**Hand-over after the visit: online brand for home health aids**

They want a robotic rehabilitation glove with a table unit, for people relearning to use a hand after a stroke. First version: right hand, size L. Volume: 20,000 sets a year.

What they need:
- It curls and opens the digits, any one alone or all together. Index, middle and ring finger move at least 180° in all, thumb and little finger at least 130°.
- It works both ways against a stiff hand that resists with 0.3 kg at each fingertip.
- The whole hand closes within 10 s.
- Two half-hour sessions a day for two years.
- After switching off or a power cut, the hand is free within 3 s.
- It goes onto a clenched hand. The palm stays open for holding things.
- At most 250 g on the hand, and 1.5 kg for the set with its adapter.
- Table unit within 240 x 240 x 100 mm, leads aside. The hand can rest 0.8 m away.
- It runs on their stock adapter: 12 V, 2 A, 5.5 x 2.1 mm plug. It takes the switch of their mirror glove, on a 3.5 mm jack.
- Nothing electric on the hand. They will have it assessed to IEC 60601-1.
- Carers wipe the controls with disinfectant.

Returns eat their margin. The parcel must survive a 0.8 m drop. Glove and unit must part for packing, with one good hand. If one finger's drive fails, their service desk wants to change that alone and keep the glove.

They will sell at about 150 euros and want it from us at 45 or less.

Our shop: machining, die casting, sheet metal, printing, extrusion, injection, blow and compression moulding, die cutting, heat forming, a sewing room and an electronics line. Pumps, motors, valves, fasteners and trimmings come from catalogue suppliers.

The designer's answer:

**What a stiff hand asks**

1. **Torque.** A large finger measures about 42 + 32 + 20 = 94 mm from knuckle to tip. Held straight, it asks 0.3 kg x 9.81 x 0.094 m = 0.28 N m at the knuckle. Curled, the lever is about 50 mm, so 0.15 N m. Both apply in closing and in opening.
2. **Travel.** A loose fist takes about 70, 90 and 50° at the three joints. I design the long fingers for that 210°, not only for the 180° asked.

**Moving fingers without loading the hand**

3. **Air, with the pump on the table.** Five gearmotors on the hand at 30 g each would take 150 of the 250 g, and bring electricity to the hand. Cables from table motors only pull, so each digit needs two. Lying 10 mm off the joint, a cable must also carry 0.28 / 0.010 = 28 N through 0.8 m of sheath. Air needs one tube per digit and one pump for all, which suits the 45 euros.
4. **A bellows on the back of each digit.** The palm stays open, and the wearer's own joints are the bearings. The bellows' axis lies 17 mm over the cloth. The cloth strip beneath has its sides rolled down, so its pull acts 2.4 mm lower, which gives a lever of 19.4 mm.
5. **Vacuum opens the hand.** A return spring strong enough to open against 0.28 N m would have to be overcome in closing: 0.56 N m together, more than the bellows gives.
6. **Bellows size.** Opening decides it. At -75 kPa, 0.28 N m needs 0.28 / (0.0194 x 75,000) = 192 mm². Crests of 21 mm and roots of 11.5 mm give a mean radius of about 8 mm, so about 200 mm². At +120 kPa that is 24 N and 0.47 N m on a straight finger.
7. **Groups of folds.** Four folds fill 14 mm between mounts at 21 mm pitch. Four groups would have to bend 52.5° each for a fist; five bend 42°. Long fingers have seven groups, two of them on the back of the hand. Thumb and little finger have five.
8. **Blown soft PVC.** A moulded rubber bellows would need its 20.1 mm core stripped through a 10.2 mm neck. Blowing needs no core, and two moulds serve all five digits. Walls are 0.45 mm at the crests, 0.7 at the roots and 0.9 in the necks.

**Holding 25 N on soft cloth**

9. **Mounts that clip.** ABS arches hook onto PP feet sewn to the cloth. One collar serves 26 places. It only guides the neck, so no air joint lies there. Each actuator has two bonded joints: inlet end and tip cap.
10. **Stronger end feet.** The thrust, taken as 25 N, 17 mm up, tips the end foot with 0.43 N m. It therefore has a stop 9.4 mm high and a tongue under the bellows for a second row of stitches.

**Getting in with a clenched hand**

11. **A wrap that opens under the wrist.** A flap with hook tape closes it. The cloth is 2 mm foam laminate, heat-set over lasts, so it keeps its shape while the hand goes in. All digits share one pocket shape.
12. **The hose passes under the wrist strap**, which keeps it close to the arm.

**One pump, two directions, five fingers**

13. **One diaphragm pump** supplies both pressure and vacuum. Relief valves open at +120 and -75 kPa.
14. **Eight coils.** Two changeover valves choose pressure or vacuum, five valves hold single fingers, and one vents. Two valves for each finger would make ten before any vent. The price is that two digits can't move opposite ways at once.
15. **Letting go.** Finger valves and vent are open at rest. Cutting the power therefore opens every finger to the room.

**A plug for one good hand**

16. Air pushes the plug out with 5 x 34.2 mm² x 0.12 MPa = 20.5 N. Two spring arms hook behind the socket, and their ends stand out beside the ports to be pinched. A key off the middle allows only one way in.

**The table unit**

17. **Two ABS shells.** The tub carries pump, valves and power board; the lid carries control board and panel. Only one ribbon cable crosses.
18. **A rubber sleeve hangs the 186 g pump** clear of the floor, against noise and parcel drops.
19. **Touch keys under one unbroken clear sheet** leave no gaps round the keys for disinfectant.

**Making, at 20,000 a year**

- Injection moulding: shells, plug and mounts in ABS, sewn feet in PP, socket in acetal.
- Blow moulding: bellows, from a programmed parison.
- Compression moulding: pump sleeve, EPDM.
- Heat-setting: glove back, wraps and pockets.
- Die cutting: panel films, socket cover, strap, hose loop and flap.
- Stamping: two galvanised valve plates.
- Electronics line: control board and power board.
- Bought: pump, valves, tees, tubes, 3 x 6 mm ribbon hose, O-rings, sensor, displays, touch springs, connectors, washers, rubber feet, switch, jacks, adapter, tapes and thread. All 21 screws are 2.9 x 9.5.

**Assembly and service**

1. Fit feet, switch and jacks to the tub.
2. Sleeve the pump, add its tees and relief valves, and screw it in.
3. Join valve bank, tubes and socket outside the tub; lower them in and clamp them.
4. Screw in the power board; plug in the leads.
5. Bond the panel films to the lid, fit the control board, plug in the ribbon and close with four screws from below.
6. Sew wraps and back, tack on the feet, sew the pockets.
7. Bond an inlet end and a tip cap to each bellows; leak-test it bent, under vacuum too.
8. Clip the actuators on, then the collars.
9. Slip the O-rings onto the plug, bond the hose into it, push the tubes onto the inlet barbs, fit the strap.

To change one actuator, unclip its mounts and pull its tube off the barb.

**Check against the brief**

- Travel: met unloaded. Long fingers 210°, thumb 160°, little finger 150° plus 30° of palm.
- Any digit alone: met. All together: missed in part. The four fingers close at once, but the thumb must follow them, or they collide. The controller therefore holds the thumb open with its own valve until the fingers are in, since even slightly bent it meets the tip of the index finger, and lets it out first on opening. The wait counts towards the 10 s. This stays open: the buyer must say whether a thumb that follows will do; if not, its path must change.
- 0.3 kg at the tips: to be tested. The thumb's base should stall at about 42 of its 50°, but the 160 - 8 = 152° left is still over the 130° asked. In the fingers, opening has 0.29 N m against 0.28, and a closed fist an estimated 0.15 against 0.15. That is no margin, so more bellows area must be worked out before release, and so must the little finger's loaded travel: its groups have only 0.15 N m at 50°, before the cloth stretches.
- Closing in 10 s: to be tested. Bent bellows and hoses hold about 0.2 l at 2.2 bar absolute, so 0.44 l of free air, 3.3 s at the pump's 8 l/min; I expect twice that against pressure.
- Two years' use: to be tested. About 175,000 cycles of 15 s strain the folds by up to an estimated quarter. This is the main risk, and the reason for replaceable actuators. The end feet's life is also unproven. The brushed pump may have to run 730 h; its supplier must state its life.
- Free within 3 s: to be tested; estimate 1 to 2 s.
- Clenched hand: to be tested. Open palm: met in front of the heel of the hand, which the wrap covers.
- Mass: to be weighed; estimates are 200 g on the hand and 1.3 kg in all.
- Unit size: met, 210 wide, about 211 deep over pinch pads and switch, 81 high.
- Reach: met; the 1 m hose leaves about 0.9 m beyond the wrist.
- Adapter and jack: met in normal running. Pump 0.5 A, coils 8 x 0.07 A and electronics 0.15 A make 1.2 of the 2 A, even with every coil on. A stalled pump takes 1.8 A, 2.5 A in all, so its fuse must be shown to trip before the adapter cuts out.
- Nothing electric on the hand: met. IEC 60601-1: to be tested; the buyer must say whether their stock adapter is approved for medical use.
- Wiping: to be tested. The cover is unbroken, but a gap of under 0.3 mm runs round its edge, and its resistance to disinfectant isn't proven. The rocker switch isn't sealed and needs a cap.
- Parcel drop: to be tested.
- One-handed parting: to be tested; estimated pinch 4 N.
- Changing one finger's drive: met in the layout, as it is only clipped on and its tube pushed on; how easily the clips open is to be tested.
- 45 euros: not costed; supplier prices and our labour have to be added up first. The single pump, the shared mounts and pockets, and two bellows moulds serve it.

Two more open points: finger position isn't measured, so strokes run by air pressure and time. These don't show that stiff fingers are in before the thumb follows, so a way to sense it must be added. The thin crests must also stay round when stretched under vacuum, which depends on a PVC grade of about 25 MPa stiffness.

design.py (build123d, millimetres) builds the pieces and their assembly, and ends with product, the parts list, where each made piece names the folder of its shop programs. Its other words: bodies: what moves as one, the first standing still; joins: how the copies of a body hold; joints: a tree, each at 0 in the pose drawn; holds_by: the pair that keeps a setting, or hand, or load; cables: drawn only; order: each copy with the way it comes from, and how far; show: about six seconds of the product at work; stands: false if it is held, hung or bolted down; mounted: what a wall, door or bench holds; flexes: a piece that bends as the hinge; slings: cloth or cord fast to two bodies; limbs: a latch, tab or flap that bends as part of its piece; yearly: how many are made in a year; spec: the ratings, loads, sizes and flows of such a product; drives: what moves each axis; tools: tool points with their payload. Part 1 of 3:

FILE: design.py
"""Pneumatic rehabilitation glove for a right hand, size L, with its five-channel table unit."""
import math
from functools import cache

from build123d import *


# ---- Actuators. Each runs along its own Y, its feet on the cloth at z = 0.
MOUNT_LENGTH, MOUNT_WIDTH, AXIS_HEIGHT = 7, 18, 17
GROUP_LENGTH, RIBS, LONG, SHORT = 14, 4, 7, 5  # rib groups in the long and the short bellows
PITCH = MOUNT_LENGTH + GROUP_LENGTH
CREST_D, CAP_DOME, MOUNT_R, CAP_R = 21, 1, 0.5, 1.2
NECK_D, ROOT_D, FOLD_R = 12, 11.5, 0.9  # the radius is that of the wall's middle at each fold
NECK_WALL, ROOT_WALL, CREST_WALL, NECK_TAPER = 0.9, 0.7, 0.45, 1  # a blown wall thins as it grows; the crests keep a stretched group round under vacuum
GROUP_BEND, MOST_BEND = 42, 50  # a group grows by 14 and by 17 mm
# An actuator has two bonded joints, on the moulded outside of each end neck. Flexible two-part acrylic adhesive fills their play, and that of the hose in the plug
BOND_PLAY, NECK_LENGTH, HOSE_SEAT, LEAD_IN, NECK_LEAD_IN, NECK_PLAY = 0.06, 5.5, 6, 0.3, 0.6, 0.2
NECK_BORE, TUBE_END = NECK_D - 2 * NECK_WALL, NECK_LENGTH - MOUNT_LENGTH / 2  # the tube ends so far past the middle of its end mounts
HOSE_SLEEVE_D, HOSE_WELL_D, INLET_BORE = 9, 7, 2
THROAT, THROAT_LAND, SADDLE = 10.6, 0.8, 1.6  # a collar clips over the neck, which rests on the rib of its foot
# Each mount has two legs that hook under the ledges of a foot. The feet go on the cloth first, with two bar tacks, 4 long at least, through each floor
LEG_THICK, LEG_LENGTH, LEG_SLIT, CATCH, CATCH_Z, CLIP_PLAY = 1.4, 11, 1, 0.8, 2.2, 0.1
SOLE, FOOT_WALL, FOOT_TOP, END_TOP = 0.8, 1.2, 5.4, 9.4
SOLE_LENGTH, LEG_X = MOUNT_LENGTH + 2 * (CLIP_PLAY + FOOT_WALL), MOUNT_WIDTH / 2 - LEG_THICK
WAIST_X = LEG_X - CATCH - 2 * CLIP_PLAY
TONGUE, TONGUE_TOP = 5.5, 3.6  # an end foot is longer: the thrust's 0.43 N m pulls 29 N on its furthest row of stitches
END_WALL, END_SOLE = 2.2, 1.5  # its stops, and its floor, across which each tack runs 6 long
END_TRAY, END_COVE = 8.6, 1  # the width between its sides, and the radius where they step down
TRAY_WIDTH, TRAY_LENGTH = 10.6, SOLE_LENGTH - 2 * FOOT_WALL
HINGE_DROP = 12  # a rib group turns about the cloth, and on a hand about the wearer's joint; here it turns about its own lower edge
TUBE_D, TUBE_BORE, HOSE_BEND = 6, 3, 18
BARB_D, BARB_LENGTH, BARB_BORE = 3.8, 7, 1.6  # for 3 x 6 tube

# ---- Glove. Y runs along the index finger, Z out of the back of the hand.
CLOTH, KNIFE_EDGE = 2, 0.4
BACK_SLOPE, THENAR_SLOPE = 25, 30  # the back falls toward the little finger, the web toward the thumb
STRIP_WIDTH, STRIP_R = 24, 7
STRIP_FLAT = STRIP_WIDTH - 2 * STRIP_R
TIP_OVER = 9  # cloth beyond the middle of the tip cap
POCKET_LENGTH, POCKET_DEPTH = 58, 15
POCKET_SHAPE, TIP_SHAPE = (POCKET_DEPTH, 28, 5), (STRIP_R, STRIP_R, STRIP_R)  # depth, and how far nose and sides curve in
SLIT_WIDTH, SLIT_GAP, SLIT_FROM_TIP, POCKET_STITCH_ANGLE = 10.5, 1.6, 40, 12
ROOT_GROUPS = 2  # rib groups on the back of the hand; those over no joint only stretch with the cloth, and stand still here
STRIP_START = ROOT_GROUPS * PITCH
SEAM_Y, WEB_Y, GUSSET, GUSSET_END, GUSSET_FOOT = 80, 104, 14, 3, 7
SIDE_SEAM_Z, PALM_DEPTH = -44, 16
THENAR_X = -21  # beyond this the wrap moves with the root of the thumb
# One pressure bends all groups of a finger alike, so its 70, 90 and 50 degrees are shared evenly by five groups.
FINGER = dict.fromkeys(("knuckle 1", "knuckle 2", "middle joint 1", "middle joint 2", "tip joint"), GROUP_BEND)
THUMB = {"base": MOST_BEND, "knuckle 1": 40, "knuckle 2": 10, "tip joint 1": 30, "tip joint 2": 30}
# The little finger has one group over each joint. The group behind its knuckle follows the palm as that cups; the one at the inlet stands still.
LITTLE = {"palm": 30, **dict.fromkeys(("knuckle", "middle joint", "tip joint"), MOST_BEND)}
DIGITS = {  # inlet across and along its face of the glove, spread, range of each rib group that bends, rib groups in all
    "thumb": (-33, 47, -20, THUMB, SHORT),
    "index": (0, 57, 0, FINGER, LONG),
    "middle": (21.5, 61, 8, FINGER, LONG),
    "ring": (39.5, 49, 15, FINGER, LONG),
    "little": (61, 47, 23, LITTLE, SHORT),
}
# The thumb's root, the palm and the line of the knuckles are oblique, so that the fingers close side by side toward the ball of the thumb, and the thumb
# meets each of their tips: how far a hinge leans across the palm, and how far it is skewed to roll its digit.
OBLIQUE = {"thumb base": (40, 10), "thumb knuckle 1": (50, 20), "little palm": (-10, -10),
           **dict.fromkeys(("index knuckle 1", "middle knuckle 1", "ring knuckle 1", "little knuckle"), (0, -25))}
WRAP_ROWS = [  # y, thumb side, little-finger side, sink of the back, radii (thumb side, ridge, little-finger side), depth of the palm
    (-15, -38, 35, 6, 22, 32, 20, 16),
    (-7, -39, 36, 6, 22, 33, 20, 16),
    (2, -42, 38, 5, 22, 35, 20, 16),
    (11, -44, 40, 4, 22, 36, 20, 16),
    (20, -46, 42, 3, 22, 34, 20, 16),
    (30, -48, 47, 1, 22, 30, 19, 16),
    (40, -53, 55, 0, 22, 24, 17, 17),
    (50, -57, 62, 0, 21, 17, 15, 21),
    (60, -61, 68, 0, 21, 12, 13, 26),
    (70, -65, 74, 0, 20, 9, 11, 30),
    (SEAM_Y, -68, 78, 0, 20, STRIP_R, 9, 32),
]
STRAP_WIDTH, STRAP_Y, STRAP_END_R = 31, -2, 12
STRAP_LIFT, STRAP_SIDE, STRAP_SLOPE, STRAP_OFF = 13, 50, 48, 20.2  # over the hose, beside the wrist, and down the thumb side
STRAP_TONGUE, STRAP_PALM_END = 58, -4
PATCH_LENGTH, PATCH_WIDTH, PATCH_THICK, PATCH_FROM_END = 21, 17, 1.5, 19
LOOP_FROM, LOOP_WIDTH = 8, STRAP_WIDTH + 1
FLAP_WIDTH, FLAP_Y, FLAP_END, CUFF_GAP = 46, -8, -30, 1
BINDING_WIDTH, BINDING_THICK, FLAP_BINDING, HOOKS_THICK = 6, 1, 4, 1
THREAD, STITCH, STITCH_SIZE, ZIGZAG_ANGLE, STITCH_ANGLE = 0.6, 2, (1.3, 1), 65, 30  # the edge seams lie so far up the strips' round sides
GLOVE_AT, GLOVE_HEADING, GLOVE_RISE, GLOVE_ROLL = (289, -149, 60), 60, 40, -16

# ---- Table unit, in the frame of the product.
WALL, TUB_WALL, DRAFT = 2.4, 2, 1.5
UNIT_WIDTH, UNIT_DEPTH, UNIT_R = 210, 204, 30
FOOT_D, FOOT_HEIGHT, FOOT_RECESS, FOOT_SPAN = 12, 3, 0.5, 140
SEAM_Z, SHOULDER_Z, TOP_Z = 27, 41, 81
REBATE, SKIRT, SEAM_PLAY = 2, 1.1, 0.2  # the upper shell laps over the lower one
FLOOR_Z, RIM_Z, TUB_R = FOOT_HEIGHT + TUB_WALL, SEAM_Z + REBATE, 8
TUB_INSET = SKIRT + SEAM_PLAY
PANEL_WIDTH, PANEL_DEPTH, PANEL_R, PANEL_Y, PANEL_RIM = 152, 122, 17, 4, 4
GLASS_THICK, PANEL_THICK, DIFFUSER_THICK, PANEL_PLAY = 0.5, 0.5, 0.5, 0.2
GLASS_Z = TOP_Z - GLASS_THICK
DECK_Z = GLASS_Z - PANEL_THICK - DIFFUSER_THICK
FINGER_KEYS = [(-54, 12), (-40, 30), (-25, 34), (-10, 30), (6, 25)]  # from the middle of the panel
TIME_KEYS = [(32, -33), (51, -33)]
FUNCTION_KEYS = [(-53, -33), (-24, -33), (5, -33), (32, 35), (51, 35)]  # mode, mirror, power, plus, minus
KEYS = FINGER_KEYS + TIME_KEYS + FUNCTION_KEYS
LAMPS = [(-33, -16), (-24, -16), (-15, -16)]
LAMP_D, KEY_WINDOW = 4.5, 7
TIMER_AT, TIMER_SIZE, TIMER_DIGITS = (41.5, 11.5), (30, 14), 4  # display 3461AS
DIGITS_AT, DIGIT_SIZE = [(32, -12), (51, -12)], (10, 13)  # display SC39
PORT_Z, PORT_PITCH, PORT_BOSS_D, PORT_BOSS = 19, 14, 12, 5
PLUG_WEB = (2, 4)  # between the bosses, it keeps the bar straight under pressure
PORT_X = [PORT_PITCH * (2 - k) for k in range(5)]  # thumb to little finger
WALL_Y = UNIT_DEPTH / 2 - TUB_INSET - (RIM_Z - PORT_Z) * math.tan(math.radians(DRAFT))  # outside of the tub at port height
HOSE_RUN_Y, HOSE_R, HOSE_FAN, FAN_R, HOSE_FALL = -360, 65, 48, 28, 80
JACK_X, SWITCH_X, MIRROR_X = -10, -36, 12  # switch and mirror port
FERRITE_AT, FERRITE_D, FERRITE_LENGTH, LEAD_D = (-25, 232), 15, 30, 3.5
ADAPTER_AT = (110, 335)

# ---- Inside of the unit, all of it
SCREW_D, SCREW_LENGTH, PILOT_D, PILOT_DEPTH, SCREW_HOLE, BOSS_D = 2.9, 9.5, 2.3, 9.5, 3.4, 6.4
RIB, BOSS_FILLET, SPRUE_HOLE = 1.3, 0.6, 6  # the lid's sprue is drilled out under the panel
TOWERS, TOWER_Z, TOWER_D = [(x, y) for x in (-86, 86) for y in (-83, 83)], 42, 11
VENTS, VENT_SIZE = [(-88 + 5 * k, -21) for k in range(7)], (24, 2)
LINK_LENGTH, TEE_ARM = 20, 4  # straight tubes; middle of a tee to a barb's shoulder
PLUG_BAR, PLUG_THICK, PLUG_PLAY, PLUG_OPENING = (75, 12.6), 2.4, 0.4, 89
NOSE_D, NOSE_LENGTH, NOSE_BORE = 6, 9, 1.9
RING_D, RING_CORD, RING_AT, GROOVE_D, GROOVE_WIDTH = 4, 1.5, 5.5, 4.1, 2.1  # O-ring 4 x 1.5, greased, squeezed 17%
CUP_D, CUP_BORE, CUP_DEPTH, CUP_LENGTH = 10, 6.6, 10, 12
FLANGE, FLANGE_THICK, FLANGE_RIB = (98, 16), 2.2, (86, 1.4, 7)
KEY_X, KEY_SIZE = 21, (2.2, 7, 6)  # off the middle: the plug goes in one way only
# The air pushes the plug out with 21 N. Two spring arms fold back from posts and hook square behind the socket's flange, and the load draws them
# further in. Their ends stand out beside the bosses: pinched with 4 N they let go, and one hand draws the plug out by them
POST_X, POST_THICK, ARM_TRAVEL, ARM_SWING = 33.7, 3, 2.3, 6.5
ARM_X, ARM_THICK, ARM_WIDTH, ARM_LENGTH, ARM_PLAY = PLUG_BAR[0] / 2 + ARM_TRAVEL, 2.4, 6, 21, 0.3
HOOK, HOOK_LAND, HOOK_RAMP, PAD_LENGTH, PAD_LIP = 1, 0.6, 20, 7, 1
ARM_TIP, FUNNEL = 3, 25  # pointed arms and funnelled windows find each other from 1.8 mm aside
SOCKET_Y = PLUG_THICK - WALL_Y
COVER_Z, COVER_SIZE, COVER_THICK = PORT_Z + FLANGE[1] / 2, (124, 20), 2
COVER_Y = SOCKET_Y + PLUG_PLAY + COVER_SIZE[1] / 2
COVER_SCREWS = [(x, COVER_Y) for x in (-56, 56)]
COIL, VALVE_NOSE = (13, 22, 15), 10  # frame of a miniature solenoid valve
SEAT_Z, FENCE_Z, PLATE_Z, PLATE_THICK = PORT_Z - COIL[2] / 2, 15.5, PORT_Z + COIL[2] / 2, 1.2
MANIFOLD, BANK_X = (86, 12), -PORT_PITCH / 2
BANK_VALVES, BANK_END = [*PORT_X, PORT_X[-1] - PORT_PITCH], BANK_X + MANIFOLD[0] / 2  # the fingers' valves, then the vent
BANK_Y = SOCKET_Y + CUP_LENGTH + LINK_LENGTH + MANIFOLD[1] / 2
BANK_PLATE, BANK_PLATE_Y, BANK_HOLES = (112, 16), BANK_Y + (MANIFOLD[1] + COIL[1]) / 2, (-50.5, 50.5)
BANK_SCREWS = [(BANK_X + x, BANK_PLATE_Y) for x in BANK_HOLES]
PRESSURE_X = BANK_END + LINK_LENGTH + TEE_ARM
VACUUM_X, VALVE_Y = PRESSURE_X + 28, BANK_Y + TEE_ARM + LINK_LENGTH
VALVE_PLATE, VALVE_SCREW = (40, 16), ((PRESSURE_X + VACUUM_X) / 2, VALVE_Y + VALVE_NOSE + COIL[1] / 2)
PUMP_X, PUMP_Y, PUMP_PORT = 6, 40, (8, 9)  # face of the head; its ports beside and under the axis
PUMP_Z, HEAD_D, HEAD_LENGTH, MOTOR_D, MOTOR_LENGTH = PORT_Z + PUMP_PORT[1], 38, 34, 36, 50
PUMP_CUP_R = 9
TEE_X = PUMP_X + LINK_LENGTH + TEE_ARM
SLEEVE_LENGTH, SLEEVE_WALL, EAR_THICK, EAR_HOLES, EAR_BORE = 40, 3, 3, (24, 54), BOSS_D - 0.2
EAR_SEAT, EAR_SQUEEZE, WASHER = 9.6, 0.5, (9, 3.2, 0.8)  # each boss passes through its ear, so the screw clamps on the boss; ISO 7093 M3
WASHER_Z = PUMP_Z + EAR_THICK / 2 - EAR_SQUEEZE
SLEEVE_BORE, SLEEVE_X = MOTOR_D - 1, PUMP_X - HEAD_LENGTH - SLEEVE_LENGTH / 2
PUMP_SCREWS = [(SLEEVE_X + i * EAR_HOLES[0] / 2, PUMP_Y + j * EAR_HOLES[1] / 2) for i in (-1, 1) for j in (-1, 1)]
JACK_HOLE, MIRROR_HOLE, SWITCH_HOLE = 8.2, 6.2, (13.7, 8.5)  # 5.5 x 2.1 power socket, 3.5 mm jack, 15 x 10.5 rocker
SWITCH_SINK = 0.4  # the rocker takes walls of 0.8 to 2
BOARD_THICK, BOARD_HOLE, BOARD_R = 1.6, 3.4, 3
CONTROL_BOARD, CONTROL_Z = (130, 104), 68.5  # its upper face
CONTROL_HOLES = [(x, y) for x in (-59, 59) for y in (-47, 47)]
POWER_BOARD, POWER_Y, POWER_Z = (158, 46), -21, 33  # its underside, on bosses in the tub
POWER_HOLES, POWER_REST = [(x, y) for x in (-74, 74) for y in (-18, 18)], (2, -14)  # a post under its middle takes the push on the plugs
SENSOR_AT, SENSOR_SIZE = (-36, -4), (12, 18, 4)  # the pressure sensor on the power board
NIPPLE, GAUGE_X, GAUGE_TUBE, GAUGE_BEND = (3, 1.2, 5), 32, (4.5, 2.5), 14  # its port and the one on the valve bank's gallery, and the tube between
XH_PITCH, XH_HEIGHT, XH_PLUGGED, XH_GRIP = 2.5, 7, 10, 0.06  # JST XH
POWER_PLUGS = {  # ways, and place on the board; no two have the same number of ways
    "pump": (2, 58, -17), "supply": (3, 61, 17), "valves": (4, -51, 16), "mirror": (5, 23, 17), "bank": (7, 0, -17), "link": (12, -6, 17)}
LINK_PLUG = (12, 6, 46)
SPRING_D, SPRING_WIRE, WELL_D, WELL_WALL, WELL_GAP = 9.5, 0.5, 10.4, 1.2, 3.5
SPRING_CLEAR = 0.7  # a touch spring is bare: the board's other copper keeps so far from its lowest coil
MOTOR_TAGS = (-13, 13)
COIL_TAG = (5, 5)
PLATE_R = 2
DISPLAY_HEIGHT, DIGIT_PITCH = GLASS_Z - 0.4 - CONTROL_Z, 7.5


def sin(angle):
    return math.sin(math.radians(angle))


def cos(angle):
    return math.cos(math.radians(angle))


def tan(angle):
    return math.tan(math.radians(angle))


UP = (Align.CENTER, Align.CENTER, Align.MIN)
DOWN = (Align.CENTER, Align.CENTER, Align.MAX)
GLOVE = Pos(GLOVE_AT) * Rot(Z=GLOVE_HEADING) * Rot(X=GLOVE_RISE) * Rot(Y=GLOVE_ROLL)
BACK = Rot(Y=BACK_SLOPE)
RIDGE = BACK_SLOPE + THENAR_SLOPE
WEB = Pos(-STRIP_FLAT / 2, 0, -STRIP_R) * Rot(Y=-RIDGE) * Pos(0, 0, STRIP_R)  # the thumb's face, seen from the back's
THENAR = BACK * WEB
THENAR_OFF = THENAR.position.dot(Plane(THENAR).z_dir)


def on_face(digit):
    """A digit's inlet on its own face of the glove."""
    across, along, spread, *_ = DIGITS[digit]
    return Pos(across, along) * Rot(Z=-spread)


def on_digit(digit, along=0.0, height=0.0):
    return GLOVE * (THENAR if digit == "thumb" else BACK) * on_face(digit) * Pos(0, along, height)


def groups(digit):
    return DIGITS[digit][4]


def spot(place, *point):
    return (place * Pos(*point)).position


def across_y(y):
    """The plane square to Y, with x and z as its axes; it faces -Y."""
    return Plane.XZ.offset(-y)


def rounded_points(corners, inset=0.0):
    """A clockwise line through corners (x, y, radius), set in to its right: its start, three points for each arc, its end."""
    points = [Vector(c[0], c[1]) for c in corners]
    outs = [Vector(a.Y - b.Y, b.X - a.X).normalized() for a, b in zip(points, points[1:])]
    line = [points[0] - outs[0] * inset]
    for point, corner, a, b in zip(points[1:], corners[1:], outs, outs[1:]):
        centre = point - (a + b) * (corner[2] / (1 + a.dot(b)))
        line += [centre + way * (corner[2] - inset) for way in (a, (a + b).normalized(), b)]
    return line + [points[-1] - outs[-1] * inset]


def rounded_edges(corners, inset=0.0):
    p = rounded_points(corners, inset)
    edges = []
    for k in range(0, len(p) - 1, 3):
        if (p[k + 1] - p[k]).length > 1e-6:
            edges.append(Edge.make_line(p[k], p[k + 1]))
        if k + 3 < len(p):
            edges.append(Edge.make_three_point_arc(*p[k + 1:k + 4]))
    return edges


def band(corners, thick=CLOTH):
    """Section of cloth whose outside follows the corners."""
    outer, inner = rounded_points(corners), rounded_points(corners, thick)
    ends = [Edge.make_line(outer[k], inner[k]) for k in (0, -1)]
    return Face(Wire(rounded_edges(corners) + rounded_edges(corners, thick) + ends))


def turned(*profile):
    """A solid of revolution about Y from (radius, y) points."""
    return Solid.revolve(Face(Wire.make_polygon([(r, y, 0) for r, y in profile])), 360, Axis.Y)


def barb():
    """Hose tail along +Y from its shoulder, with a lead-in and a ridge that strips out of the mould."""
    r = BARB_D / 2
    return turned((0, -0.5), (r + 0.1, -0.5), (r + 0.1, 0.1), (r, 0.5), (r - 0.05, BARB_LENGTH - 2.5), (r + 0.09, BARB_LENGTH - 2.2), (r - 0.15, BARB_LENGTH), (0, BARB_LENGTH))


# ======================================================================== Actuators
def bellows_line(side, count):
    """The outside (side = 1) or inside (-1) of a tube of so many rib groups, as edges in radius and y."""
    half = GROUP_LENGTH / RIBS / 2
    low, high = (ROOT_D - ROOT_WALL) / 2 + FOLD_R, (CREST_D - CREST_WALL) / 2 - FOLD_R
    root, crest = FOLD_R - side * ROOT_WALL / 2, FOLD_R + side * CREST_WALL / 2
    flank = math.degrees(math.atan2(high - low, half) + math.asin((root + crest) / math.hypot(high - low, half)))
    face, neck, edges = MOUNT_LENGTH / 2, (NECK_D if side > 0 else NECK_BORE) / 2, []
    for k in range(count + 1):
        rear, front = ([(neck, TUBE_END)] if k == end else [(neck, face - NECK_TAPER), (low - root, face)] for end in (0, count))
        edges += Wire.make_polygon([*[(r, k * PITCH - y) for r, y in reversed(rear)], *[(r, k * PITCH + y) for r, y in front]], close=False).edges()
    for y in (k * PITCH + face + (2 * rib + 1) * half for k in range(count) for rib in range(RIBS)):
        top = [(high + crest * cos(a), y + crest * sin(a)) for a in (-flank, 0, flank)]
        edges.append(Edge.make_three_point_arc(*top))
        for s in (-1, 1):
            foot = [(low - root * cos(a), y + s * (half - root * sin(a))) for a in (0, flank / 2, flank)]
            edges += [Edge.make_three_point_arc(*foot), Edge.make_line(foot[2], top[1 + s])]
    return edges


@cache
def whole_bellows(count):
    """A digit's air tube as it is blown, in one from the inlet end to the tip cap."""
    with BuildPart() as part:
        with BuildSketch():
            with BuildLine():
                add(bellows_line(1, count) + bellows_line(-1, count))
                for y in (-TUBE_END, count * PITCH + TUBE_END):
                    Line((NECK_BORE / 2, y), (NECK_D / 2, y))
            make_face()
        revolve(axis=Axis.Y)
    return part.part


def bellows_length(count, end=False):
    # So that it can curl, the one tube is drawn in lengths, one to a link. They are no separate mouldings, and have no joint between them
    with BuildPart() as part:
        add(whole_bellows(count))
        split(bisect_by=across_y((count - 1 if end else 1) * PITCH - TUBE_END), keep=Keep.BOTTOM if end else Keep.TOP)
    return part.part


def make_bellows():
    return bellows_length(LONG)


def make_bellows_end():
    return bellows_length(LONG, end=True)


def make_short_bellows():
    return bellows_length(SHORT)


def make_short_bellows_end():
    return bellows_length(SHORT, end=True)


@cache
def foot_room(throat):
    """What is open under a mount: the room for its foot, and a slit beside each hooked leg or a throat up to the bore. It has draft both ways from the middle."""
    hook, roof = WAIST_X + CLIP_PLAY, END_TOP + CLIP_PLAY / 2
    lip = AXIS_HEIGHT - math.sqrt(NECK_D ** 2 - THROAT ** 2) / 2 - THROAT_LAND
    with BuildPart() as part:
        for y in (-MOUNT_LENGTH, 0, MOUNT_LENGTH):
            more = abs(y) * tan(0.6)
            leg, slit, catch = LEG_X + more, LEG_X - LEG_SLIT - more, CATCH_Z - CLIP_PLAY / 2 - more
            side = [(leg + CLIP_PLAY, 0), (hook + more, CATCH_Z - 0.6), (hook + more, catch), (leg, catch), (leg, LEG_LENGTH + more)]
            side += [(THROAT / 2 + more, z + more) for z in (lip, AXIS_HEIGHT)] if throat else [(slit, z + more) for z in (LEG_LENGTH, roof)]
            with BuildSketch(across_y(y)):
                with Locations((0, -AXIS_HEIGHT)):
                    Polygon(*side, *[(-x, z) for x, z in reversed(side)], align=None)
        loft(ruled=True)
    return part.part


@cache
def mount_body(front=MOUNT_LENGTH / 2, throat=False, front_r=MOUNT_R):
    """The arch that all mounts share, about the bellows' axis, drafted both ways from its middle."""
    with BuildPart() as part:
        for y in (-MOUNT_LENGTH / 2, 0, front):
            r, leg = MOUNT_WIDTH / 2 - abs(y) * tan(1), AXIS_HEIGHT - 2 * CLIP_PLAY - abs(y) * tan(0.6)
            with BuildSketch(across_y(y)):
                with BuildLine():
                    Polyline((-r, 0), (-r, -leg), (r, -leg), (r, 0))
                    ThreePointArc((r, 0), (0, r), (-r, 0))
                make_face()
        loft(ruled=True)
        for end, r in ((0, MOUNT_R), (-1, front_r)):
            fillet(part.faces().sort_by(Axis.Y)[end].edges().sort_by(Axis.Z)[1:], r)
        add(foot_room(throat), mode=Mode.SUBTRACT)
    return part.part


def seat(d, mouth, depth, lead_in=LEAD_IN, play=BOND_PLAY):
    """A drafted bore along Y with a lead-in, for a tube of that diameter."""
    r, draft = (d + play) / 2, abs(depth) * tan(0.6)
    return turned((0, mouth), (r + lead_in, mouth), (r + draft, mouth + math.copysign(lead_in, depth)), (r, mouth + depth), (0, mouth + depth))


def make_collar():
    """It clips over the neck between two rib groups; no air touches it, and it comes off again when an actuator is renewed."""
    with BuildPart() as part:
        add(mount_body(throat=True))
        add([seat(NECK_D, y, -y, play=NECK_PLAY) for y in (-MOUNT_LENGTH / 2, MOUNT_LENGTH / 2)], mode=Mode.SUBTRACT)
    return part.part


def make_tip_cap():
    """A cup for the last neck, closed and domed toward the fingertip, where it reaches over its foot's end."""
    front, face, rim = SOLE_LENGTH / 2, MOUNT_LENGTH / 2, LEG_X - 0.4
    with BuildPart() as part:
        add(mount_body(front, front_r=CAP_R))
        with Locations((0, face, END_TOP + CLIP_PLAY - AXIS_HEIGHT)):
            Box(MOUNT_WIDTH, MOUNT_LENGTH, AXIS_HEIGHT, align=(Align.CENTER, Align.MIN, Align.MAX), mode=Mode.SUBTRACT)
        with BuildSketch():
            with BuildLine():
                Polyline((rim, front), (0, front), (0, front + CAP_DOME))
                TangentArc((0, front + CAP_DOME), (rim, front), tangent=(1, 0))
            make_face()
        revolve(axis=Axis.Y)
        add(seat(NECK_D, -face, NECK_LENGTH + 1, NECK_LEAD_IN), mode=Mode.SUBTRACT)
    return part.part


def make_inlet_end():
    """The first neck is bonded by its outside. Clear inside it stands a well with the barb on which the hose is pushed."""
    face, depth, sleeve, well = MOUNT_LENGTH / 2, NECK_LENGTH + 0.2, HOSE_SLEEVE_D / 2, HOSE_WELL_D / 2
    floor = BARB_LENGTH - face
    with BuildPart() as part:
        add(mount_body())
        add(seat(NECK_D, face, -depth, NECK_LEAD_IN), mode=Mode.SUBTRACT)
        add(turned((0, face - depth), (sleeve + 0.1, face - depth), (sleeve, floor + 0.7), (sleeve - 0.5, floor + 1.2), (0, floor + 1.2)))
        add(turned((0, -face), (well + 0.1, -face), (well, floor), (0, floor)), mode=Mode.SUBTRACT)
        add(Pos(0, floor) * Rot(Z=180) * barb())
        add(turned((0, -face), (INLET_BORE / 2 + 0.04, -face), (INLET_BORE / 2, 0), (INLET_BORE / 2 + 0.1, MOUNT_LENGTH), (0, MOUNT_LENGTH)), mode=Mode.SUBTRACT)
    return part.part


def sewn_foot(height, wall=FOOT_WALL, sole=SOLE, tray=TRAY_WIDTH):
    """A tray with a thin floor to sew through, a ledge on each side, and a stop in front of the mount's legs and behind them."""
    side = [(WAIST_X, 0), (WAIST_X, CATCH_Z), (LEG_X - CLIP_PLAY, CATCH_Z), (LEG_X - CLIP_PLAY, CATCH_Z + 0.8), (WAIST_X, height)]
    with BuildPart() as part:
        with BuildSketch(Plane.XZ):
            Polygon(*side, *[(-x, z) for x, z in reversed(side)], align=None)
        extrude(amount=TRAY_LENGTH / 2, both=True)
        for s, top in ((-1, height), (1, FOOT_TOP)):
            add(block((0, s * (TRAY_LENGTH + wall) / 2), (MOUNT_WIDTH, wall), 0, top))
        add(block((0, 0), (tray, TRAY_LENGTH), height, sole), mode=Mode.SUBTRACT)
    return part.part


def make_collar_foot():
    with BuildPart() as part:
        add(sewn_foot(FOOT_TOP))
        add(block((0, 0), (SADDLE, MOUNT_LENGTH + 0.4), SOLE / 2, AXIS_HEIGHT - (NECK_D + NECK_PLAY) / 2))
    return part.part


def make_end_foot():
    """Its high end takes the thrust; its tongue lies under the bellows and takes a second tack."""
    middle, step, inside = (SOLE_LENGTH + TONGUE) / 2, TRAY_LENGTH / 2, END_TRAY / 2 + CLIP_PLAY
    with BuildPart() as part:
        add(sewn_foot(END_TOP, END_WALL, END_SOLE, END_TRAY))
        add(block((0, middle), (2 * WAIST_X, TONGUE), 0, TONGUE_TOP))
        add(block((0, step + END_WALL + CLIP_PLAY + TONGUE / 2), (END_TRAY, TONGUE), TONGUE_TOP, END_SOLE), mode=Mode.SUBTRACT)
        with BuildSketch(Plane.YZ.offset(inside), Plane.YZ.offset(-WAIST_X)):
            with Locations((step + END_COVE, FOOT_TOP + END_COVE)):
                Rectangle(END_COVE, END_COVE, align=Align.MAX)
                Circle(END_COVE, mode=Mode.SUBTRACT)
        extrude(amount=WAIST_X - inside)
    return part.part


# ======================================================================== Cloth
# The orange back with its web and five strips is one sheet, set on one last and trimmed round its edge; the black back is another. So that they can follow
# the fingers, each is drawn in fields, one to a link. The fields are no separate cuts, and have no seam between them
EDGE_X = STRIP_WIDTH / 2
STRIP_LINE = [(-EDGE_X, -STRIP_R), (-EDGE_X, 0, STRIP_R), (EDGE_X, 0, STRIP_R), (EDGE_X, -STRIP_R)]
THUMB_STRIP_LINE = [*STRIP_LINE[:2], (STRIP_FLAT / 2, 0)]
WEB_FOOT = spot(WEB, -GUSSET, 0)
RIDGE_LINE = [(WEB_FOOT.X, WEB_FOOT.Z), (-STRIP_FLAT / 2 - STRIP_R * tan(RIDGE / 2), 0, STRIP_R), (0, 0)]
INDEX_STRIP_LINE = [*RIDGE_LINE[:2], *STRIP_LINE[2:]]


def rolled(line, start, width, thick=CLOTH):
    """A band of cloth along the line, from y = start."""
    with BuildPart() as part:
        extrude(across_y(start) * band(line, thick), amount=width, dir=(0, 1, 0))
    return part.part


def make_finger_strip():
    return rolled(STRIP_LINE, 0, PITCH)


def make_thumb_strip():
    return rolled(THUMB_STRIP_LINE, 0, PITCH)


def gusset_edge(inset=0.0):
    return Edge.make_tangent_arc((inset - GUSSET_END, PITCH), (0, -1), (-GUSSET, GUSSET_FOOT - inset))


def gusset_pattern(more=0.0):
    with BuildSketch() as pattern:
        with BuildLine():
            Polyline((-GUSSET_END - more, PITCH), (0, PITCH), (0, 0), (-GUSSET, 0), (-GUSSET, GUSSET_FOOT + more))
            add(gusset_edge(-more))
        make_face()
    return pattern.sketch


def knife_room(slope, start, end, right):
    """What the trimming knife leaves of the thumb's slope and of the back beside it; it comes down square to the back."""
    place = WEB * Pos(0, 0, -KNIFE_EDGE)
    with BuildPart() as part:
        with BuildSketch():
            with Locations((place.position.X, start)):
                Rectangle(right - place.position.X, end - start, align=Align.MIN)
        extrude(amount=STRIP_WIDTH, both=True)
        extrude(place * slope, amount=STRIP_WIDTH, dir=(0, 0, 1), both=True)
    return part.part


def make_index_strip():
    """Its thumb side flares into the web."""
    with BuildPart() as part:
        add(rolled(INDEX_STRIP_LINE, 0, PITCH))
        chamfer(part.edges().sort_by(Axis.Z)[0], KNIFE_EDGE)
        add(knife_room(gusset_pattern(), 0, PITCH, EDGE_X), mode=Mode.INTERSECT)
    return part.part


def strip_root(digit, x, further=0.0):
    return spot(on_face(digit), x, STRIP_START + further)


INDEX_ROOT = strip_root("index", 0).Y


def knuckle_pattern():
    roots = [strip_root(d, x) for d in ("little", "ring", "middle") for x in (EDGE_X, -EDGE_X)]
    with BuildSketch() as pattern:
        Polygon((0, SEAM_Y), (roots[0].X, SEAM_Y), *roots, strip_root("index", EDGE_X), (0, INDEX_ROOT), align=None)
    return pattern.sketch


def web_pattern(end):
    with BuildSketch() as pattern:
        with Locations((-GUSSET, SEAM_Y)):
            Rectangle(GUSSET, end - SEAM_Y, align=Align.MIN)
    return pattern.sketch


def make_glove_back():
    """From the zigzag seam to the roots of the fingers' strips, and over the ridge to the thumb's web."""
    with BuildPart() as part:
        add(rolled(RIDGE_LINE, SEAM_Y, INDEX_ROOT - SEAM_Y))
        chamfer(part.edges().sort_by(Axis.Z)[0], KNIFE_EDGE)
        extrude(knuckle_pattern(), amount=CLOTH, dir=(0, 0, -1))
    return part.part


def web_edge(inset=0.0):
    """The free edge of the web, from the thumb to the index finger's gusset."""
    return Edge.make_three_point_arc(strip_root("thumb", EDGE_X - inset, PITCH - inset), (-GUSSET - 8, WEB_Y - inset), (-GUSSET, INDEX_ROOT + GUSSET_FOOT - inset))


def thumb_web_pattern():
    thumb = [strip_root("thumb", *at) for at in ((-EDGE_X, 0), (STRIP_FLAT / 2, 0), (STRIP_FLAT / 2, PITCH))]
    edge = web_edge()
    with BuildSketch() as pattern:
        with BuildLine():
            Polyline(edge @ 1, (-GUSSET, SEAM_Y), (thumb[0].X + 1, SEAM_Y), *thumb, edge @ 0)
            add(edge)
        make_face()
    return pattern.sketch


def make_thumb_web():
    with BuildPart() as part:
        extrude(thumb_web_pattern(), amount=CLOTH, dir=(0, 0, -1))
    return part.part


def fingertip(inset, length, depth, nose, side):
    """Half a fingertip above z = 0, ending at y = 0: round at the sides, tapering over the nose."""
    with BuildPart() as part:
        for angle in (0, 15, 30, 45, 60, 72, 82):
            bulge = (side - inset) * cos(angle)
            end = -nose + (nose - inset) * cos(angle)
            with BuildSketch(Plane.XY.offset((depth - inset) * sin(angle) / sin(82))) as level:
                with Locations((0, -length)):
                    Rectangle(STRIP_WIDTH + 2 * (bulge - side), length + end, align=(Align.CENTER, Align.MIN))
                fillet(level.vertices().group_by(Axis.Y)[-1], STRIP_R + 1 + bulge - side)
        loft()
    return part.part


TIP_STRIP_LENGTH = PITCH + TIP_OVER


def fingertip_cloth(length, *shape):
    with BuildPart() as part:
        add(fingertip(0, length, *shape))
        add(fingertip(CLOTH, length + 1, *shape), mode=Mode.SUBTRACT)
    return part.part


def make_tip_strip():
    return fingertip_cloth(TIP_STRIP_LENGTH, *TIP_SHAPE)


def slit_blade():
    """The slit at the crease; its edge is rolled round toward the finger."""
    roll = CLOTH + 0.1
    with BuildPart() as part:
        for out, z in [(roll, -1), *[(roll * (1 - sin(a)), roll * (1 - cos(a))) for a in range(0, 91, 15)], (0, 2 * CLOTH)]:
            with BuildSketch(Plane.XY.offset(POCKET_DEPTH - CLOTH + z - 0.02)):
                with Locations((0, -SLIT_FROM_TIP)):
                    SlotOverall(SLIT_WIDTH + 2 * out, SLIT_GAP + 2 * out)
        loft(ruled=True)
    return part.part


def make_finger_pocket():
    """The palm side of a fingertip."""
    with BuildPart() as part:
        add(fingertip_cloth(POCKET_LENGTH, *POCKET_SHAPE))
        add(slit_blade(), mode=Mode.SUBTRACT)
    return part.part


def crossing(slope_a, off_a, slope_b, off_b):
    """Where two faces of the glove meet in x and z; each is given by the slope of its normal from Z and its distance."""
    det = sin(slope_a - slope_b)
    return (off_a * cos(slope_b) - off_b * cos(slope_a)) / det, (off_b * sin(slope_a) - off_a * sin(slope_b)) / det


def back_corners(row):
    _, left, right, sink, r_thumb, r_ridge, r_little, _ = row
    return [(left, SIDE_SEAM_Z), (*crossing(90, left, -THENAR_SLOPE, THENAR_OFF - sink), r_thumb),
            (*crossing(BACK_SLOPE, -sink, -THENAR_SLOPE, THENAR_OFF - sink), r_ridge),
            (*crossing(90, right, BACK_SLOPE, -sink), r_little), (right, SIDE_SEAM_Z)]


def palm_corners(row):
    left, right, low = row[1], row[2], SIDE_SEAM_Z - row[-1]
    return [(right, SIDE_SEAM_Z), (right, low, PALM_DEPTH - 1), (left, low, PALM_DEPTH - 1), (left, SIDE_SEAM_Z)]


def half_hand(corners, inset):
    """One side of the hand from cuff to seam, as a solid."""
    with BuildPart() as part:
        for row in WRAP_ROWS:
            points = rounded_points(corners(row), inset)
            with BuildSketch(across_y(row[0])):
                with BuildLine():
                    add(rounded_edges(corners(row), inset))
                    Line(points[-1], points[0])
                make_face()
        loft()
    return part.part


def over_hand(keep):
    """The wrap over the back of the hand: the field that stands still, or the thumb's."""
    with BuildPart() as part:
        add(half_hand(back_corners, 0))
        add(half_hand(back_corners, CLOTH), mode=Mode.SUBTRACT)
        split(bisect_by=Plane.YZ.offset(THENAR_X), keep=keep)
    return part.part


def make_hand_wrap():
    return over_hand(Keep.TOP)


def make_thenar_wrap():
    return over_hand(Keep.BOTTOM)


PALM_Z = SIDE_SEAM_Z - PALM_DEPTH


def under_hand(side):
    """Open over the palm. The two sides meet under the wrist, where the flap shuts them: undone, the glove opens flat for a clenched hand."""
    with BuildPart() as part:
        add(half_hand(palm_corners, 0))
        add(half_hand(palm_corners, CLOTH), mode=Mode.SUBTRACT)
        split(bisect_by=Plane.XY.offset(PALM_Z - 1), keep=Keep.TOP)
        split(bisect_by=Plane((side * CUFF_GAP / 2, 0, 0), z_dir=(side, 0, 0)), keep=Keep.TOP)
    return part.part


def make_palm_wrap():
    return under_hand(1)


def make_thumb_wrap():
    return under_hand(-1)


CUFF = WRAP_ROWS[0]
CUFF_CORNERS = [(-CUFF_GAP / 2, PALM_Z), palm_corners(CUFF)[2], *back_corners(CUFF)[1:4], palm_corners(CUFF)[1], (CUFF_GAP / 2, PALM_Z)]
FLAP_Z = PALM_Z - HOOKS_THICK - CLOTH
STRAP_Z = FLAP_Z - PATCH_THICK - CLOTH
STRAP_RIDGE = crossing(BACK_SLOPE, STRAP_LIFT, -STRAP_SLOPE, STRAP_OFF)
STRAP_LINE = [(STRAP_RIDGE[0] - STRAP_TONGUE * cos(STRAP_SLOPE), STRAP_RIDGE[1] - STRAP_TONGUE * sin(STRAP_SLOPE)), (*STRAP_RIDGE, 24),
              (*crossing(90, STRAP_SIDE, BACK_SLOPE, STRAP_LIFT), 14), (STRAP_SIDE, STRAP_Z, 26), (STRAP_PALM_END, STRAP_Z)]
STRAP_MIDDLE = STRAP_Y + STRAP_WIDTH / 2
STRAP_ENDS = [Pos(STRAP_LINE[0][0], STRAP_MIDDLE, STRAP_LINE[0][1]) * Rot(Y=-STRAP_SLOPE),  # X runs into the strap, Z out of it
              Pos(STRAP_PALM_END, STRAP_MIDDLE, STRAP_Z) * Rot(X=180)]


def outside_of(corners, by):
    """The same corners, further out."""
    p = rounded_points(corners, -by)
    moved = []
    for corner, a, b, c, d in zip(corners[1:-1], p[0::3], p[1::3], p[2::3], p[3::3]):
        way = (c - (b + d) / 2).normalized()
        grow = by / math.sqrt(1 - ((d - b).length / 2 / (corner[2] + by)) ** 2)
        moved.append((corner[0] + way.X * grow, corner[1] + way.Y * grow, corner[2] + by))
    return [(p[0].X, p[0].Y), *moved, (p[-1].X, p[-1].Y)]


BINDING_LINE = outside_of(CUFF_CORNERS, BINDING_THICK)
LOOP_LINE = outside_of([crossing(BACK_SLOPE, STRAP_LIFT, BACK_SLOPE + 90, LOOP_FROM), STRAP_LINE[2], (STRAP_SIDE, SIDE_SEAM_Z + 5)], CLOTH)


def make_cuff_binding():
    return rolled(BINDING_LINE, CUFF[0], BINDING_WIDTH, BINDING_THICK)


def make_palm_binding():
    """Along both sides of the palm's opening."""
    edges = [under_hand(side).faces().filter_by(Plane.XY).sort_by(Axis.Z)[0] for side in (-1, 1)]
    with BuildPart() as part:
        for edge in edges:
            extrude(edge, amount=2 * BINDING_THICK)
    return part.part


def flap_pattern(inset=0.0):
    with BuildSketch() as pattern:
        with Locations((inset, inset)):
            Rectangle(CUFF[2] - PALM_DEPTH + 8 - FLAP_END - inset, FLAP_WIDTH - 2 * inset, align=Align.MIN)
        fillet(pattern.vertices().group_by(Axis.X)[0], FLAP_WIDTH / 2 - 3 - inset)
        if not inset:
            fillet(pattern.vertices().group_by(Axis.X)[-1], 3)
    return pattern.sketch


def make_cuff_flap():
    with BuildPart() as part:
        extrude(flap_pattern(), amount=CLOTH)
    return part.part


def make_cuff_hooks():
    # They face the whole flap; 10 cm2 grip the pile of the thumb wrap and bear about 80 N of shear
    with BuildPart() as part:
        extrude(flap_pattern(), amount=HOOKS_THICK)
    return part.part


def make_flap_binding():
    with BuildPart() as part:
        extrude(flap_pattern(), amount=BINDING_THICK)
        extrude(flap_pattern(FLAP_BINDING), amount=BINDING_THICK, mode=Mode.SUBTRACT)
    return part.part


def make_wrist_strap():
    with BuildPart() as part:
        add(rolled(STRAP_LINE, STRAP_Y, STRAP_WIDTH))
        for end in STRAP_ENDS:
            with BuildSketch(Plane(end)):
                Rectangle(2 * STRAP_END_R, STRAP_WIDTH + 2)
                RectangleRounded(4 * STRAP_END_R, STRAP_WIDTH, STRAP_END_R, align=(Align.MIN, Align.CENTER), mode=Mode.SUBTRACT)
            extrude(amount=CLOTH + 1, both=True, mode=Mode.SUBTRACT)
    return part.part


def make_hose_loop():
    return rolled(LOOP_LINE, STRAP_MIDDLE - LOOP_WIDTH / 2, LOOP_WIDTH)


def make_hook_patch():
    with BuildPart() as part:
        Box(PATCH_LENGTH + 2, PATCH_WIDTH + 10, PATCH_THICK, align=DOWN)
    return part.part


def make_box_stitch():
    with BuildPart() as part:
        with BuildSketch():
            RectangleRounded(PATCH_LENGTH, PATCH_WIDTH, 1.5)
            RectangleRounded(PATCH_LENGTH - 2 * THREAD, PATCH_WIDTH - 2 * THREAD, 1, mode=Mode.SUBTRACT)
        extrude(amount=THREAD / 2)
    return part.part


def zigzag(stitches):
    line = [(k * STITCH, STITCH * (-1) ** k) for k in range(stitches + 1)]
    with BuildPart() as part:
        with BuildSketch():
            Polygon(*[(x, y - THREAD) for x, y in line], *[(x, y + THREAD) for x, y in reversed(line)], align=None)
        extrude(amount=THREAD / 2)
    return part.part


def make_back_seam():
    return zigzag(18)


def make_loop_seam():
    return zigzag(16)


def stitch_row(line, lean=0):
    """The places of the stitches along a level line, leaning to its left."""
    count = round(line.length / STITCH)
    return [Plane(line @ t, x_dir=line % t, z_dir=(0, 0, 1)).location * Rot(X=-lean) for t in ((k + 0.5) / count for k in range(count))]


def stitches(places, size=STITCH_SIZE):
    with BuildPart() as part:
        with Locations(*places):
            Box(*size, THREAD / 2, align=UP)
    return part.part


STITCH_X, STITCH_Z = STRIP_FLAT / 2 + STRIP_R * cos(STITCH_ANGLE), STRIP_R * (sin(STITCH_ANGLE) - 1)


def side_row(side):
    """Along one side of a strip."""
    # A stitch higher up locks the row to the field before
    lock = Pos(side * STRIP_FLAT / 2, STITCH_SIZE[1] / 2, -STRIP_R) * Rot(Y=side * STITCH_ANGLE) * Pos(0, 0, STRIP_R)
    return [lock, *stitch_row(Edge.make_line((side * STITCH_X, 0, STITCH_Z), (side * STITCH_X, PITCH, STITCH_Z)), side * (STITCH_ANGLE - 90))]


def make_edge_seam():
    return stitches(side_row(-1) + side_row(1))


def make_thumb_seam():
    return stitches(side_row(-1))


def make_index_seam():
    return stitches(side_row(1) + [WEB * place for place in stitch_row(gusset_edge(STITCH))])


def make_web_seam():
    # It ends in a tack at the root of the index finger
    x = -GUSSET - STITCH_SIZE[1] / 2
    return stitches(stitch_row(web_edge(STITCH)) + stitch_row(Edge.make_line((x, INDEX_ROOT - STITCH), (x, INDEX_ROOT + 2 * STITCH))))


def make_tip_seam():
    inset = EDGE_X - STITCH_X
    end, r = TIP_STRIP_LENGTH - inset, STRIP_R + 1 - inset
    line = Wire(rounded_edges([(-STITCH_X, 0), (-STITCH_X, end, r), (STITCH_X, end, r), (STITCH_X, 0)]))
    return stitches([Pos(0, 0, STITCH_Z) * place for place in stitch_row(line, 90 - STITCH_ANGLE)])


def make_pocket_seam():
    """The overcast edge where it shows on the palm side, round the nose of a pocket; a stitch across the edge locks each end."""
    depth, nose, side = POCKET_SHAPE
    fall = 1 - cos(POCKET_STITCH_ANGLE)
    x, end, r = EDGE_X - side * fall, -nose * fall, STRIP_R + 1 - side * fall
    line = Wire(rounded_edges([(-x, -PITCH), (-x, end, r), (x, end, r), (x, -PITCH)]))
    locks = [Pos(s * EDGE_X, -PITCH) * Rot(Y=s * 90) for s in (-1, 1)]
    return stitches([*locks, *[Pos(0, 0, depth * sin(POCKET_STITCH_ANGLE)) * place for place in stitch_row(line, 90 - POCKET_STITCH_ANGLE)]])


def make_cuff_seam():
    """The zigzag on the cuff's binding."""
    line = across_y(CUFF[0] + BINDING_WIDTH - STITCH) * Wire(rounded_edges(BINDING_LINE))
    count = round(line.length / STITCH)
    places = [Plane(line @ t, x_dir=line % t, z_dir=(line % t).cross(Vector(0, 1))).location for t in ((k + 0.5) / count for k in range(count))]
    return stitches([place * Rot(Z=ZIGZAG_ANGLE * (-1) ** k) for k, place in enumerate(places)], (1.5 * STITCH, THREAD))


def make_flap_seam():
    return stitches(stitch_row(flap_pattern(FLAP_BINDING - STITCH_SIZE[1]).wire(), 180))


def make_palm_seam():
    undersides = make_palm_binding().faces().filter_by(Plane.XY).group_by(Axis.Z)[0]
    return stitches([Pos(0, STITCH) * place for face in undersides for place in stitch_row(face.edges().sort_by(Axis.Y)[0], 180)])


# ======================================================================== Hose
def tube(edges, d=TUBE_D, inside=TUBE_BORE):
    path = Wire(edges)
    with BuildPart() as part:
        with BuildSketch(Plane(path @ 0, z_dir=path % 0)):
            Circle(d / 2)
            Circle(inside / 2, mode=Mode.SUBTRACT)
        sweep(path=path)
    return part.part


def bent(points, r):
    """A run through points in space, each corner rounded to the radius."""
    edges, start = [], points[0]
    for before, corner, after in zip(points, points[1:], points[2:]):
        a, b = (before - corner).normalized(), (after - corner).normalized()
        half = a.get_angle(b) / 2
        enter, leave = (corner + side * (r / tan(half)) for side in (a, b))
        edges += [Edge.make_line(start, enter), Edge.make_three_point_arc(enter, corner + (a + b).normalized() * (r / sin(half) - r), leave)]
        start = leave
    return edges + [Edge.make_line(start, points[-1])]


HOSE_LANE = TUBE_D + 0.1
HOSE_OUT = (24, STRAP_Y - 7, 4)  # middle of the ribbon where it leaves the strap, on the back's face
HOSE_IN = {  # first bend behind the inlet's middle, the bends between, and y of the bend into the ribbon
    "thumb": (20, [(-15, 35, 2)], 1), "index": (10, [], 20), "middle": (8, [], 20), "ring": (9, [], 25), "little": (12.5, [(36, 28, 2)], 4)}

def hose_tube(digit):
    """One tube of the ribbon: from its inlet, under the strap, down to the table, round to the unit and out to its port."""
    lane = list(DIGITS).index(digit) - 2
    side, back = lane * HOSE_LANE, GLOVE * BACK
    behind, bends, joins_at = HOSE_IN[digit]
    start, leave = (on_digit(digit, y, AXIS_HEIGHT).position for y in (BARB_LENGTH - MOUNT_LENGTH / 2, -behind))
    down = -Plane(back).y_dir
    level = Vector(down.X, down.Y).normalized()
    middle = spot(back, *HOSE_OUT)
    out = middle + Plane(back).x_dir * side
    land = middle + level * HOSE_FALL
    turn = land + level * (HOSE_R * tan(level.get_angle(Vector(0, -1)) / 2) + 2)
    run = [(land.X, land.Y), (turn.X, turn.Y, HOSE_R), (turn.X, HOSE_RUN_Y, HOSE_R), (0, HOSE_RUN_Y, 2 * HOSE_R), (0, -WALL_Y - PORT_BOSS - HOSE_FAN)]
    table = Vector(0, 0, TUBE_D / 2)
    first, *_, last = (p + table for p in rounded_points(run, -side))
    port, ahead = Vector(PORT_X[lane + 2], -WALL_Y - PORT_BOSS, PORT_Z), Vector(0, HOSE_FAN / 4)
    return tube([*bent([start, leave, *[spot(back, *p) for p in (*bends, (HOSE_OUT[0] + side, joins_at, HOSE_OUT[2]))], out], HOSE_BEND),
                 Edge.make_bezier(out, out + down * 35, first - level * 35, first),
                 *[Pos(table) * e for e in rounded_edges(run, -side)],
                 *bent([last, last + ahead, port - ahead, port + Vector(0, HOSE_SEAT)], FAN_R)])


# ======================================================================== Case
@cache
def upper_body(inset):
    """The blue shell as a solid: an upright band, four slopes and the flat top; with an inset, the room inside."""
    lean = (SHOULDER_Z - SEAM_Z) * tan(DRAFT)
    top = TOP_Z if not inset else DECK_Z - inset
    rise = (top - SHOULDER_Z) / (TOP_Z - SHOULDER_Z)
    shoulder = (UNIT_WIDTH - 2 * lean, UNIT_DEPTH - 2 * lean, UNIT_R - lean)
    crown = (PANEL_WIDTH + 2 * PANEL_RIM, PANEL_DEPTH + 2 * PANEL_RIM, PANEL_R + PANEL_RIM)
    levels = [(SEAM_Z, 0, (UNIT_WIDTH, UNIT_DEPTH, UNIT_R), inset), (SHOULDER_Z - inset / 3, 0, shoulder, inset),
              (top, PANEL_Y * rise, [a + (b - a) * rise for a, b in zip(shoulder, crown)], inset * 1.3)]
    with BuildPart() as part:
        for z, y, (width, depth, r), less in levels:
            with BuildSketch(Plane.XY.offset(z)):
                with Locations((0, y)):
                    RectangleRounded(width - 2 * less, depth - 2 * less, r - less)
        loft(ruled=True)
        fillet(part.edges().filter_by_position(Axis.Z, levels[1][0] - 0.1, levels[1][0] + 0.1), 4 - inset)
        fillet(part.edges().group_by(Axis.Z)[-1], 4 - inset)
    return part.part


@cache
def lower_body(inset):
    less = TUB_INSET + inset
    with BuildPart() as part:
        with BuildSketch(Plane.XY.offset(RIM_Z)):
            RectangleRounded(UNIT_WIDTH - 2 * less, UNIT_DEPTH - 2 * less, UNIT_R - less)
        less += (RIM_Z - FOOT_HEIGHT - inset) * tan(DRAFT)
        with BuildSketch(Plane.XY.offset(FOOT_HEIGHT + inset)):
            RectangleRounded(UNIT_WIDTH - 2 * less, UNIT_DEPTH - 2 * less, UNIT_R - less)
        loft(ruled=True)
        fillet(part.edges().group_by(Axis.Z)[0], TUB_R - inset)
    return part.part


def peg(at, z0, z1, d, draft=0.6):
    """An upright cone from z0 to z1 that has the diameter d at z1 and widens toward z0."""
    return Solid.make_cone(d / 2 + abs(z1 - z0) * tan(draft), d / 2, abs(z1 - z0), Plane((*at, z0), z_dir=(0, 0, z1 - z0)))


def screw_boss(at, floor, top):
    """It stands on a floor or hangs from a ceiling, with a fillet at its root."""
    height = abs(top - floor)
    r = BOSS_D / 2 + height * tan(0.6)
    with BuildPart() as part:
        with BuildSketch(Plane.XZ) as section:
            Polygon((0, -0.5), (r + 1, -0.5), (r + 1, 0), (r, 0), (BOSS_D / 2, height), (0, height), align=None)
            fillet(section.vertices().sort_by_distance((r, 0))[0], BOSS_FILLET)
        revolve()
    return Plane((*at, floor), z_dir=(0, 0, top - floor)) * part.solid()


def block(at, size, z0, z1, draft=0.6, r=0.0):
    """An upright block from z0 to z1 that has its size at z1 and widens toward z0."""
    with BuildPart() as part:
        for z, more in ((z0, abs(z1 - z0) * tan(draft)), (z1, 0)):
            with BuildSketch(Plane.XY.offset(z)) as level:
                with Locations(at):
                    Rectangle(size[0] + 2 * more, size[1] + 2 * more)
                if r:
                    fillet(level.vertices(), r + more)
        loft(ruled=True)
    return part.part


def cradle(x, y, width, depth):
    """A fence round a valve, and the ribs that it sits on."""
    root = FLOOR_Z - 0.5
    with BuildPart() as part:
        add(block((x, y), (width + 0.6 + 2 * RIB, depth + 0.6 + 2 * RIB), root, FENCE_Z, r=1.5))
        add(block((x, y), (width + 0.6, depth + 0.6), root, FENCE_Z, -0.6), mode=Mode.SUBTRACT)
        for offset_y in (-depth / 3, depth / 3):
            add(block((x, y + offset_y), (width + 1.5, RIB), root, SEAT_Z))
    return part.part


def in_back_wall(x):
    """On the outside of the tub's back wall, Z pointing out."""
    return Pos(x, WALL_Y - SWITCH_SINK * (x == SWITCH_X), PORT_Z) * Rot(X=-90 - DRAFT)


def tub_inside():
    """What stands on the floor of the tub, and the pilot holes in it."""
    root = FLOOR_Z - 0.5
    posts = [peg(at, root, TOWER_Z, TOWER_D, 1) for at in TOWERS] + [screw_boss(at, FLOOR_Z, z) for at, z in tub_bosses()]
    valve_length = VALVE_NOSE + COIL[1]
    posts += [cradle(BANK_X, BANK_Y + COIL[1] / 2, MANIFOLD[0], MANIFOLD[1] + COIL[1])]
    posts += [screw_boss(POWER_REST, FLOOR_Z, POWER_Z)]
    posts += [block(at, size, root, PUMP_Z - EAR_THICK / 2) for at in PUMP_SCREWS for size in ((EAR_SEAT, RIB), (RIB, EAR_SEAT))]
    posts += [cradle(x, VALVE_Y + valve_length / 2, COIL[0], valve_length) for x in (PRESSURE_X, VACUUM_X)]
    for side in (-1, 1):  # ledge, and front, back and end stops of the socket's flange
        x = side * (FLANGE[0] / 2 - 3.2)
        stops = [block((x, SOCKET_Y + 3), (RIB, 8), root, COVER_Z - FLANGE[1]),
                 block((x, SOCKET_Y - 1.22), (RIB + 0.2, 2), root, COVER_Z - 0.5),
                 block((x, SOCKET_Y + FLANGE_THICK + 6.22), (RIB + 0.2, 12), root, COVER_Z - 0.5),
                 block((side * (FLANGE[0] / 2 + 1.1), SOCKET_Y + 0.3), (RIB, 3.6), root, COVER_Z - 0.5)]
        posts += [stop & lower_body(TUB_WALL / 2) for stop in stops]
    return posts, [peg(at, z, z - PILOT_DEPTH, PILOT_D - 0.05, 0.2) for at, z in tub_bosses()]


def tub_bosses():
    return ([(at, WASHER_Z) for at in PUMP_SCREWS] + [(at, PLATE_Z) for at in (*BANK_SCREWS, VALVE_SCREW)]
            + [(at, COVER_Z) for at in COVER_SCREWS] + [(at, POWER_Z) for at in POWER_SCREWS])


FEET = [(i * FOOT_SPAN / 2, j * FOOT_SPAN / 2) for i in (-1, 1) for j in (-1, 1)]


def tub_underside():
    """Screw wells, cored bosses, vents and the seats of the feet."""
    under = FOOT_HEIGHT - 1
    cuts = [peg(at, under, TOWER_Z - TUB_WALL, TOWER_D - 2 * TUB_WALL, 1) + peg(at, TOWER_Z - TUB_WALL, TOWER_Z, SCREW_HOLE) for at in TOWERS]
    cuts += [peg(at, under, z - PILOT_DEPTH - 1.6, 3.4) for at, z in tub_bosses()] + [peg(POWER_REST, under, POWER_Z - TUB_WALL, 3.8)]
    cuts += [block(at, VENT_SIZE[::-1], under, FLOOR_Z, 3, 0.9) for at in VENTS]
    return cuts + [peg(at, under, FOOT_HEIGHT + FOOT_RECESS, FOOT_D + 0.6, 3) for at in FEET]


def tub_ports(reach=1.0):
    """The plug's opening in the front wall, and the three in the back wall, running out past the wall by reach."""
    with BuildPart() as front:
        with BuildSketch(across_y(-WALL_Y - reach)):
            with Locations((0, PORT_Z)):
                SlotOverall(PLUG_OPENING, PLUG_BAR[1] + 2 * PLUG_PLAY)
        extrude(amount=-(reach + TUB_WALL + 0.3))
    with BuildPart() as back:
        with BuildSketch(across_y(WALL_Y + reach)):
            for x, d in ((JACK_X, JACK_HOLE), (MIRROR_X, MIRROR_HOLE)):
                with Locations((x, PORT_Z)):
                    Circle(d / 2)
            with Locations((SWITCH_X, PORT_Z)):
                Rectangle(*SWITCH_HOLE)
        extrude(amount=reach + TUB_WALL + 0.3)
        rim = in_back_wall(SWITCH_X) * Face.make_rect(ROCKER_SWITCH_L + 0.8, ROCKER_SWITCH_W + 0.8)
        extrude(rim, amount=reach + SWITCH_SINK, dir=(0, 1, 0))
    return front.part, back.part


def make_lower_shell():
    posts, pilots = tub_inside()
    cuts = [*pilots, *tub_underside(), *tub_ports()]
    with BuildPart() as part:
        add(lower_body(0))
        add(lower_body(TUB_WALL), mode=Mode.SUBTRACT)
        add(posts)
        add(cuts, mode=Mode.SUBTRACT)
    return part.part


def on_panel(at):
    return at[0], at[1] + PANEL_Y


CONTROL_SCREWS = [on_panel(at) for at in CONTROL_HOLES]
POWER_SCREWS = [(x, POWER_Y + y) for x, y in POWER_HOLES]
WINDOWS = [(TIMER_AT, TIMER_SIZE), *[(at, DIGIT_SIZE) for at in DIGITS_AT]]
WELLS = [(on_panel(at), WELL_D) for at in KEYS] + [(on_panel(at), LAMP_D + 0.3) for at in LAMPS]
LID_BOSSES = [(at, CONTROL_Z) for at in CONTROL_SCREWS]
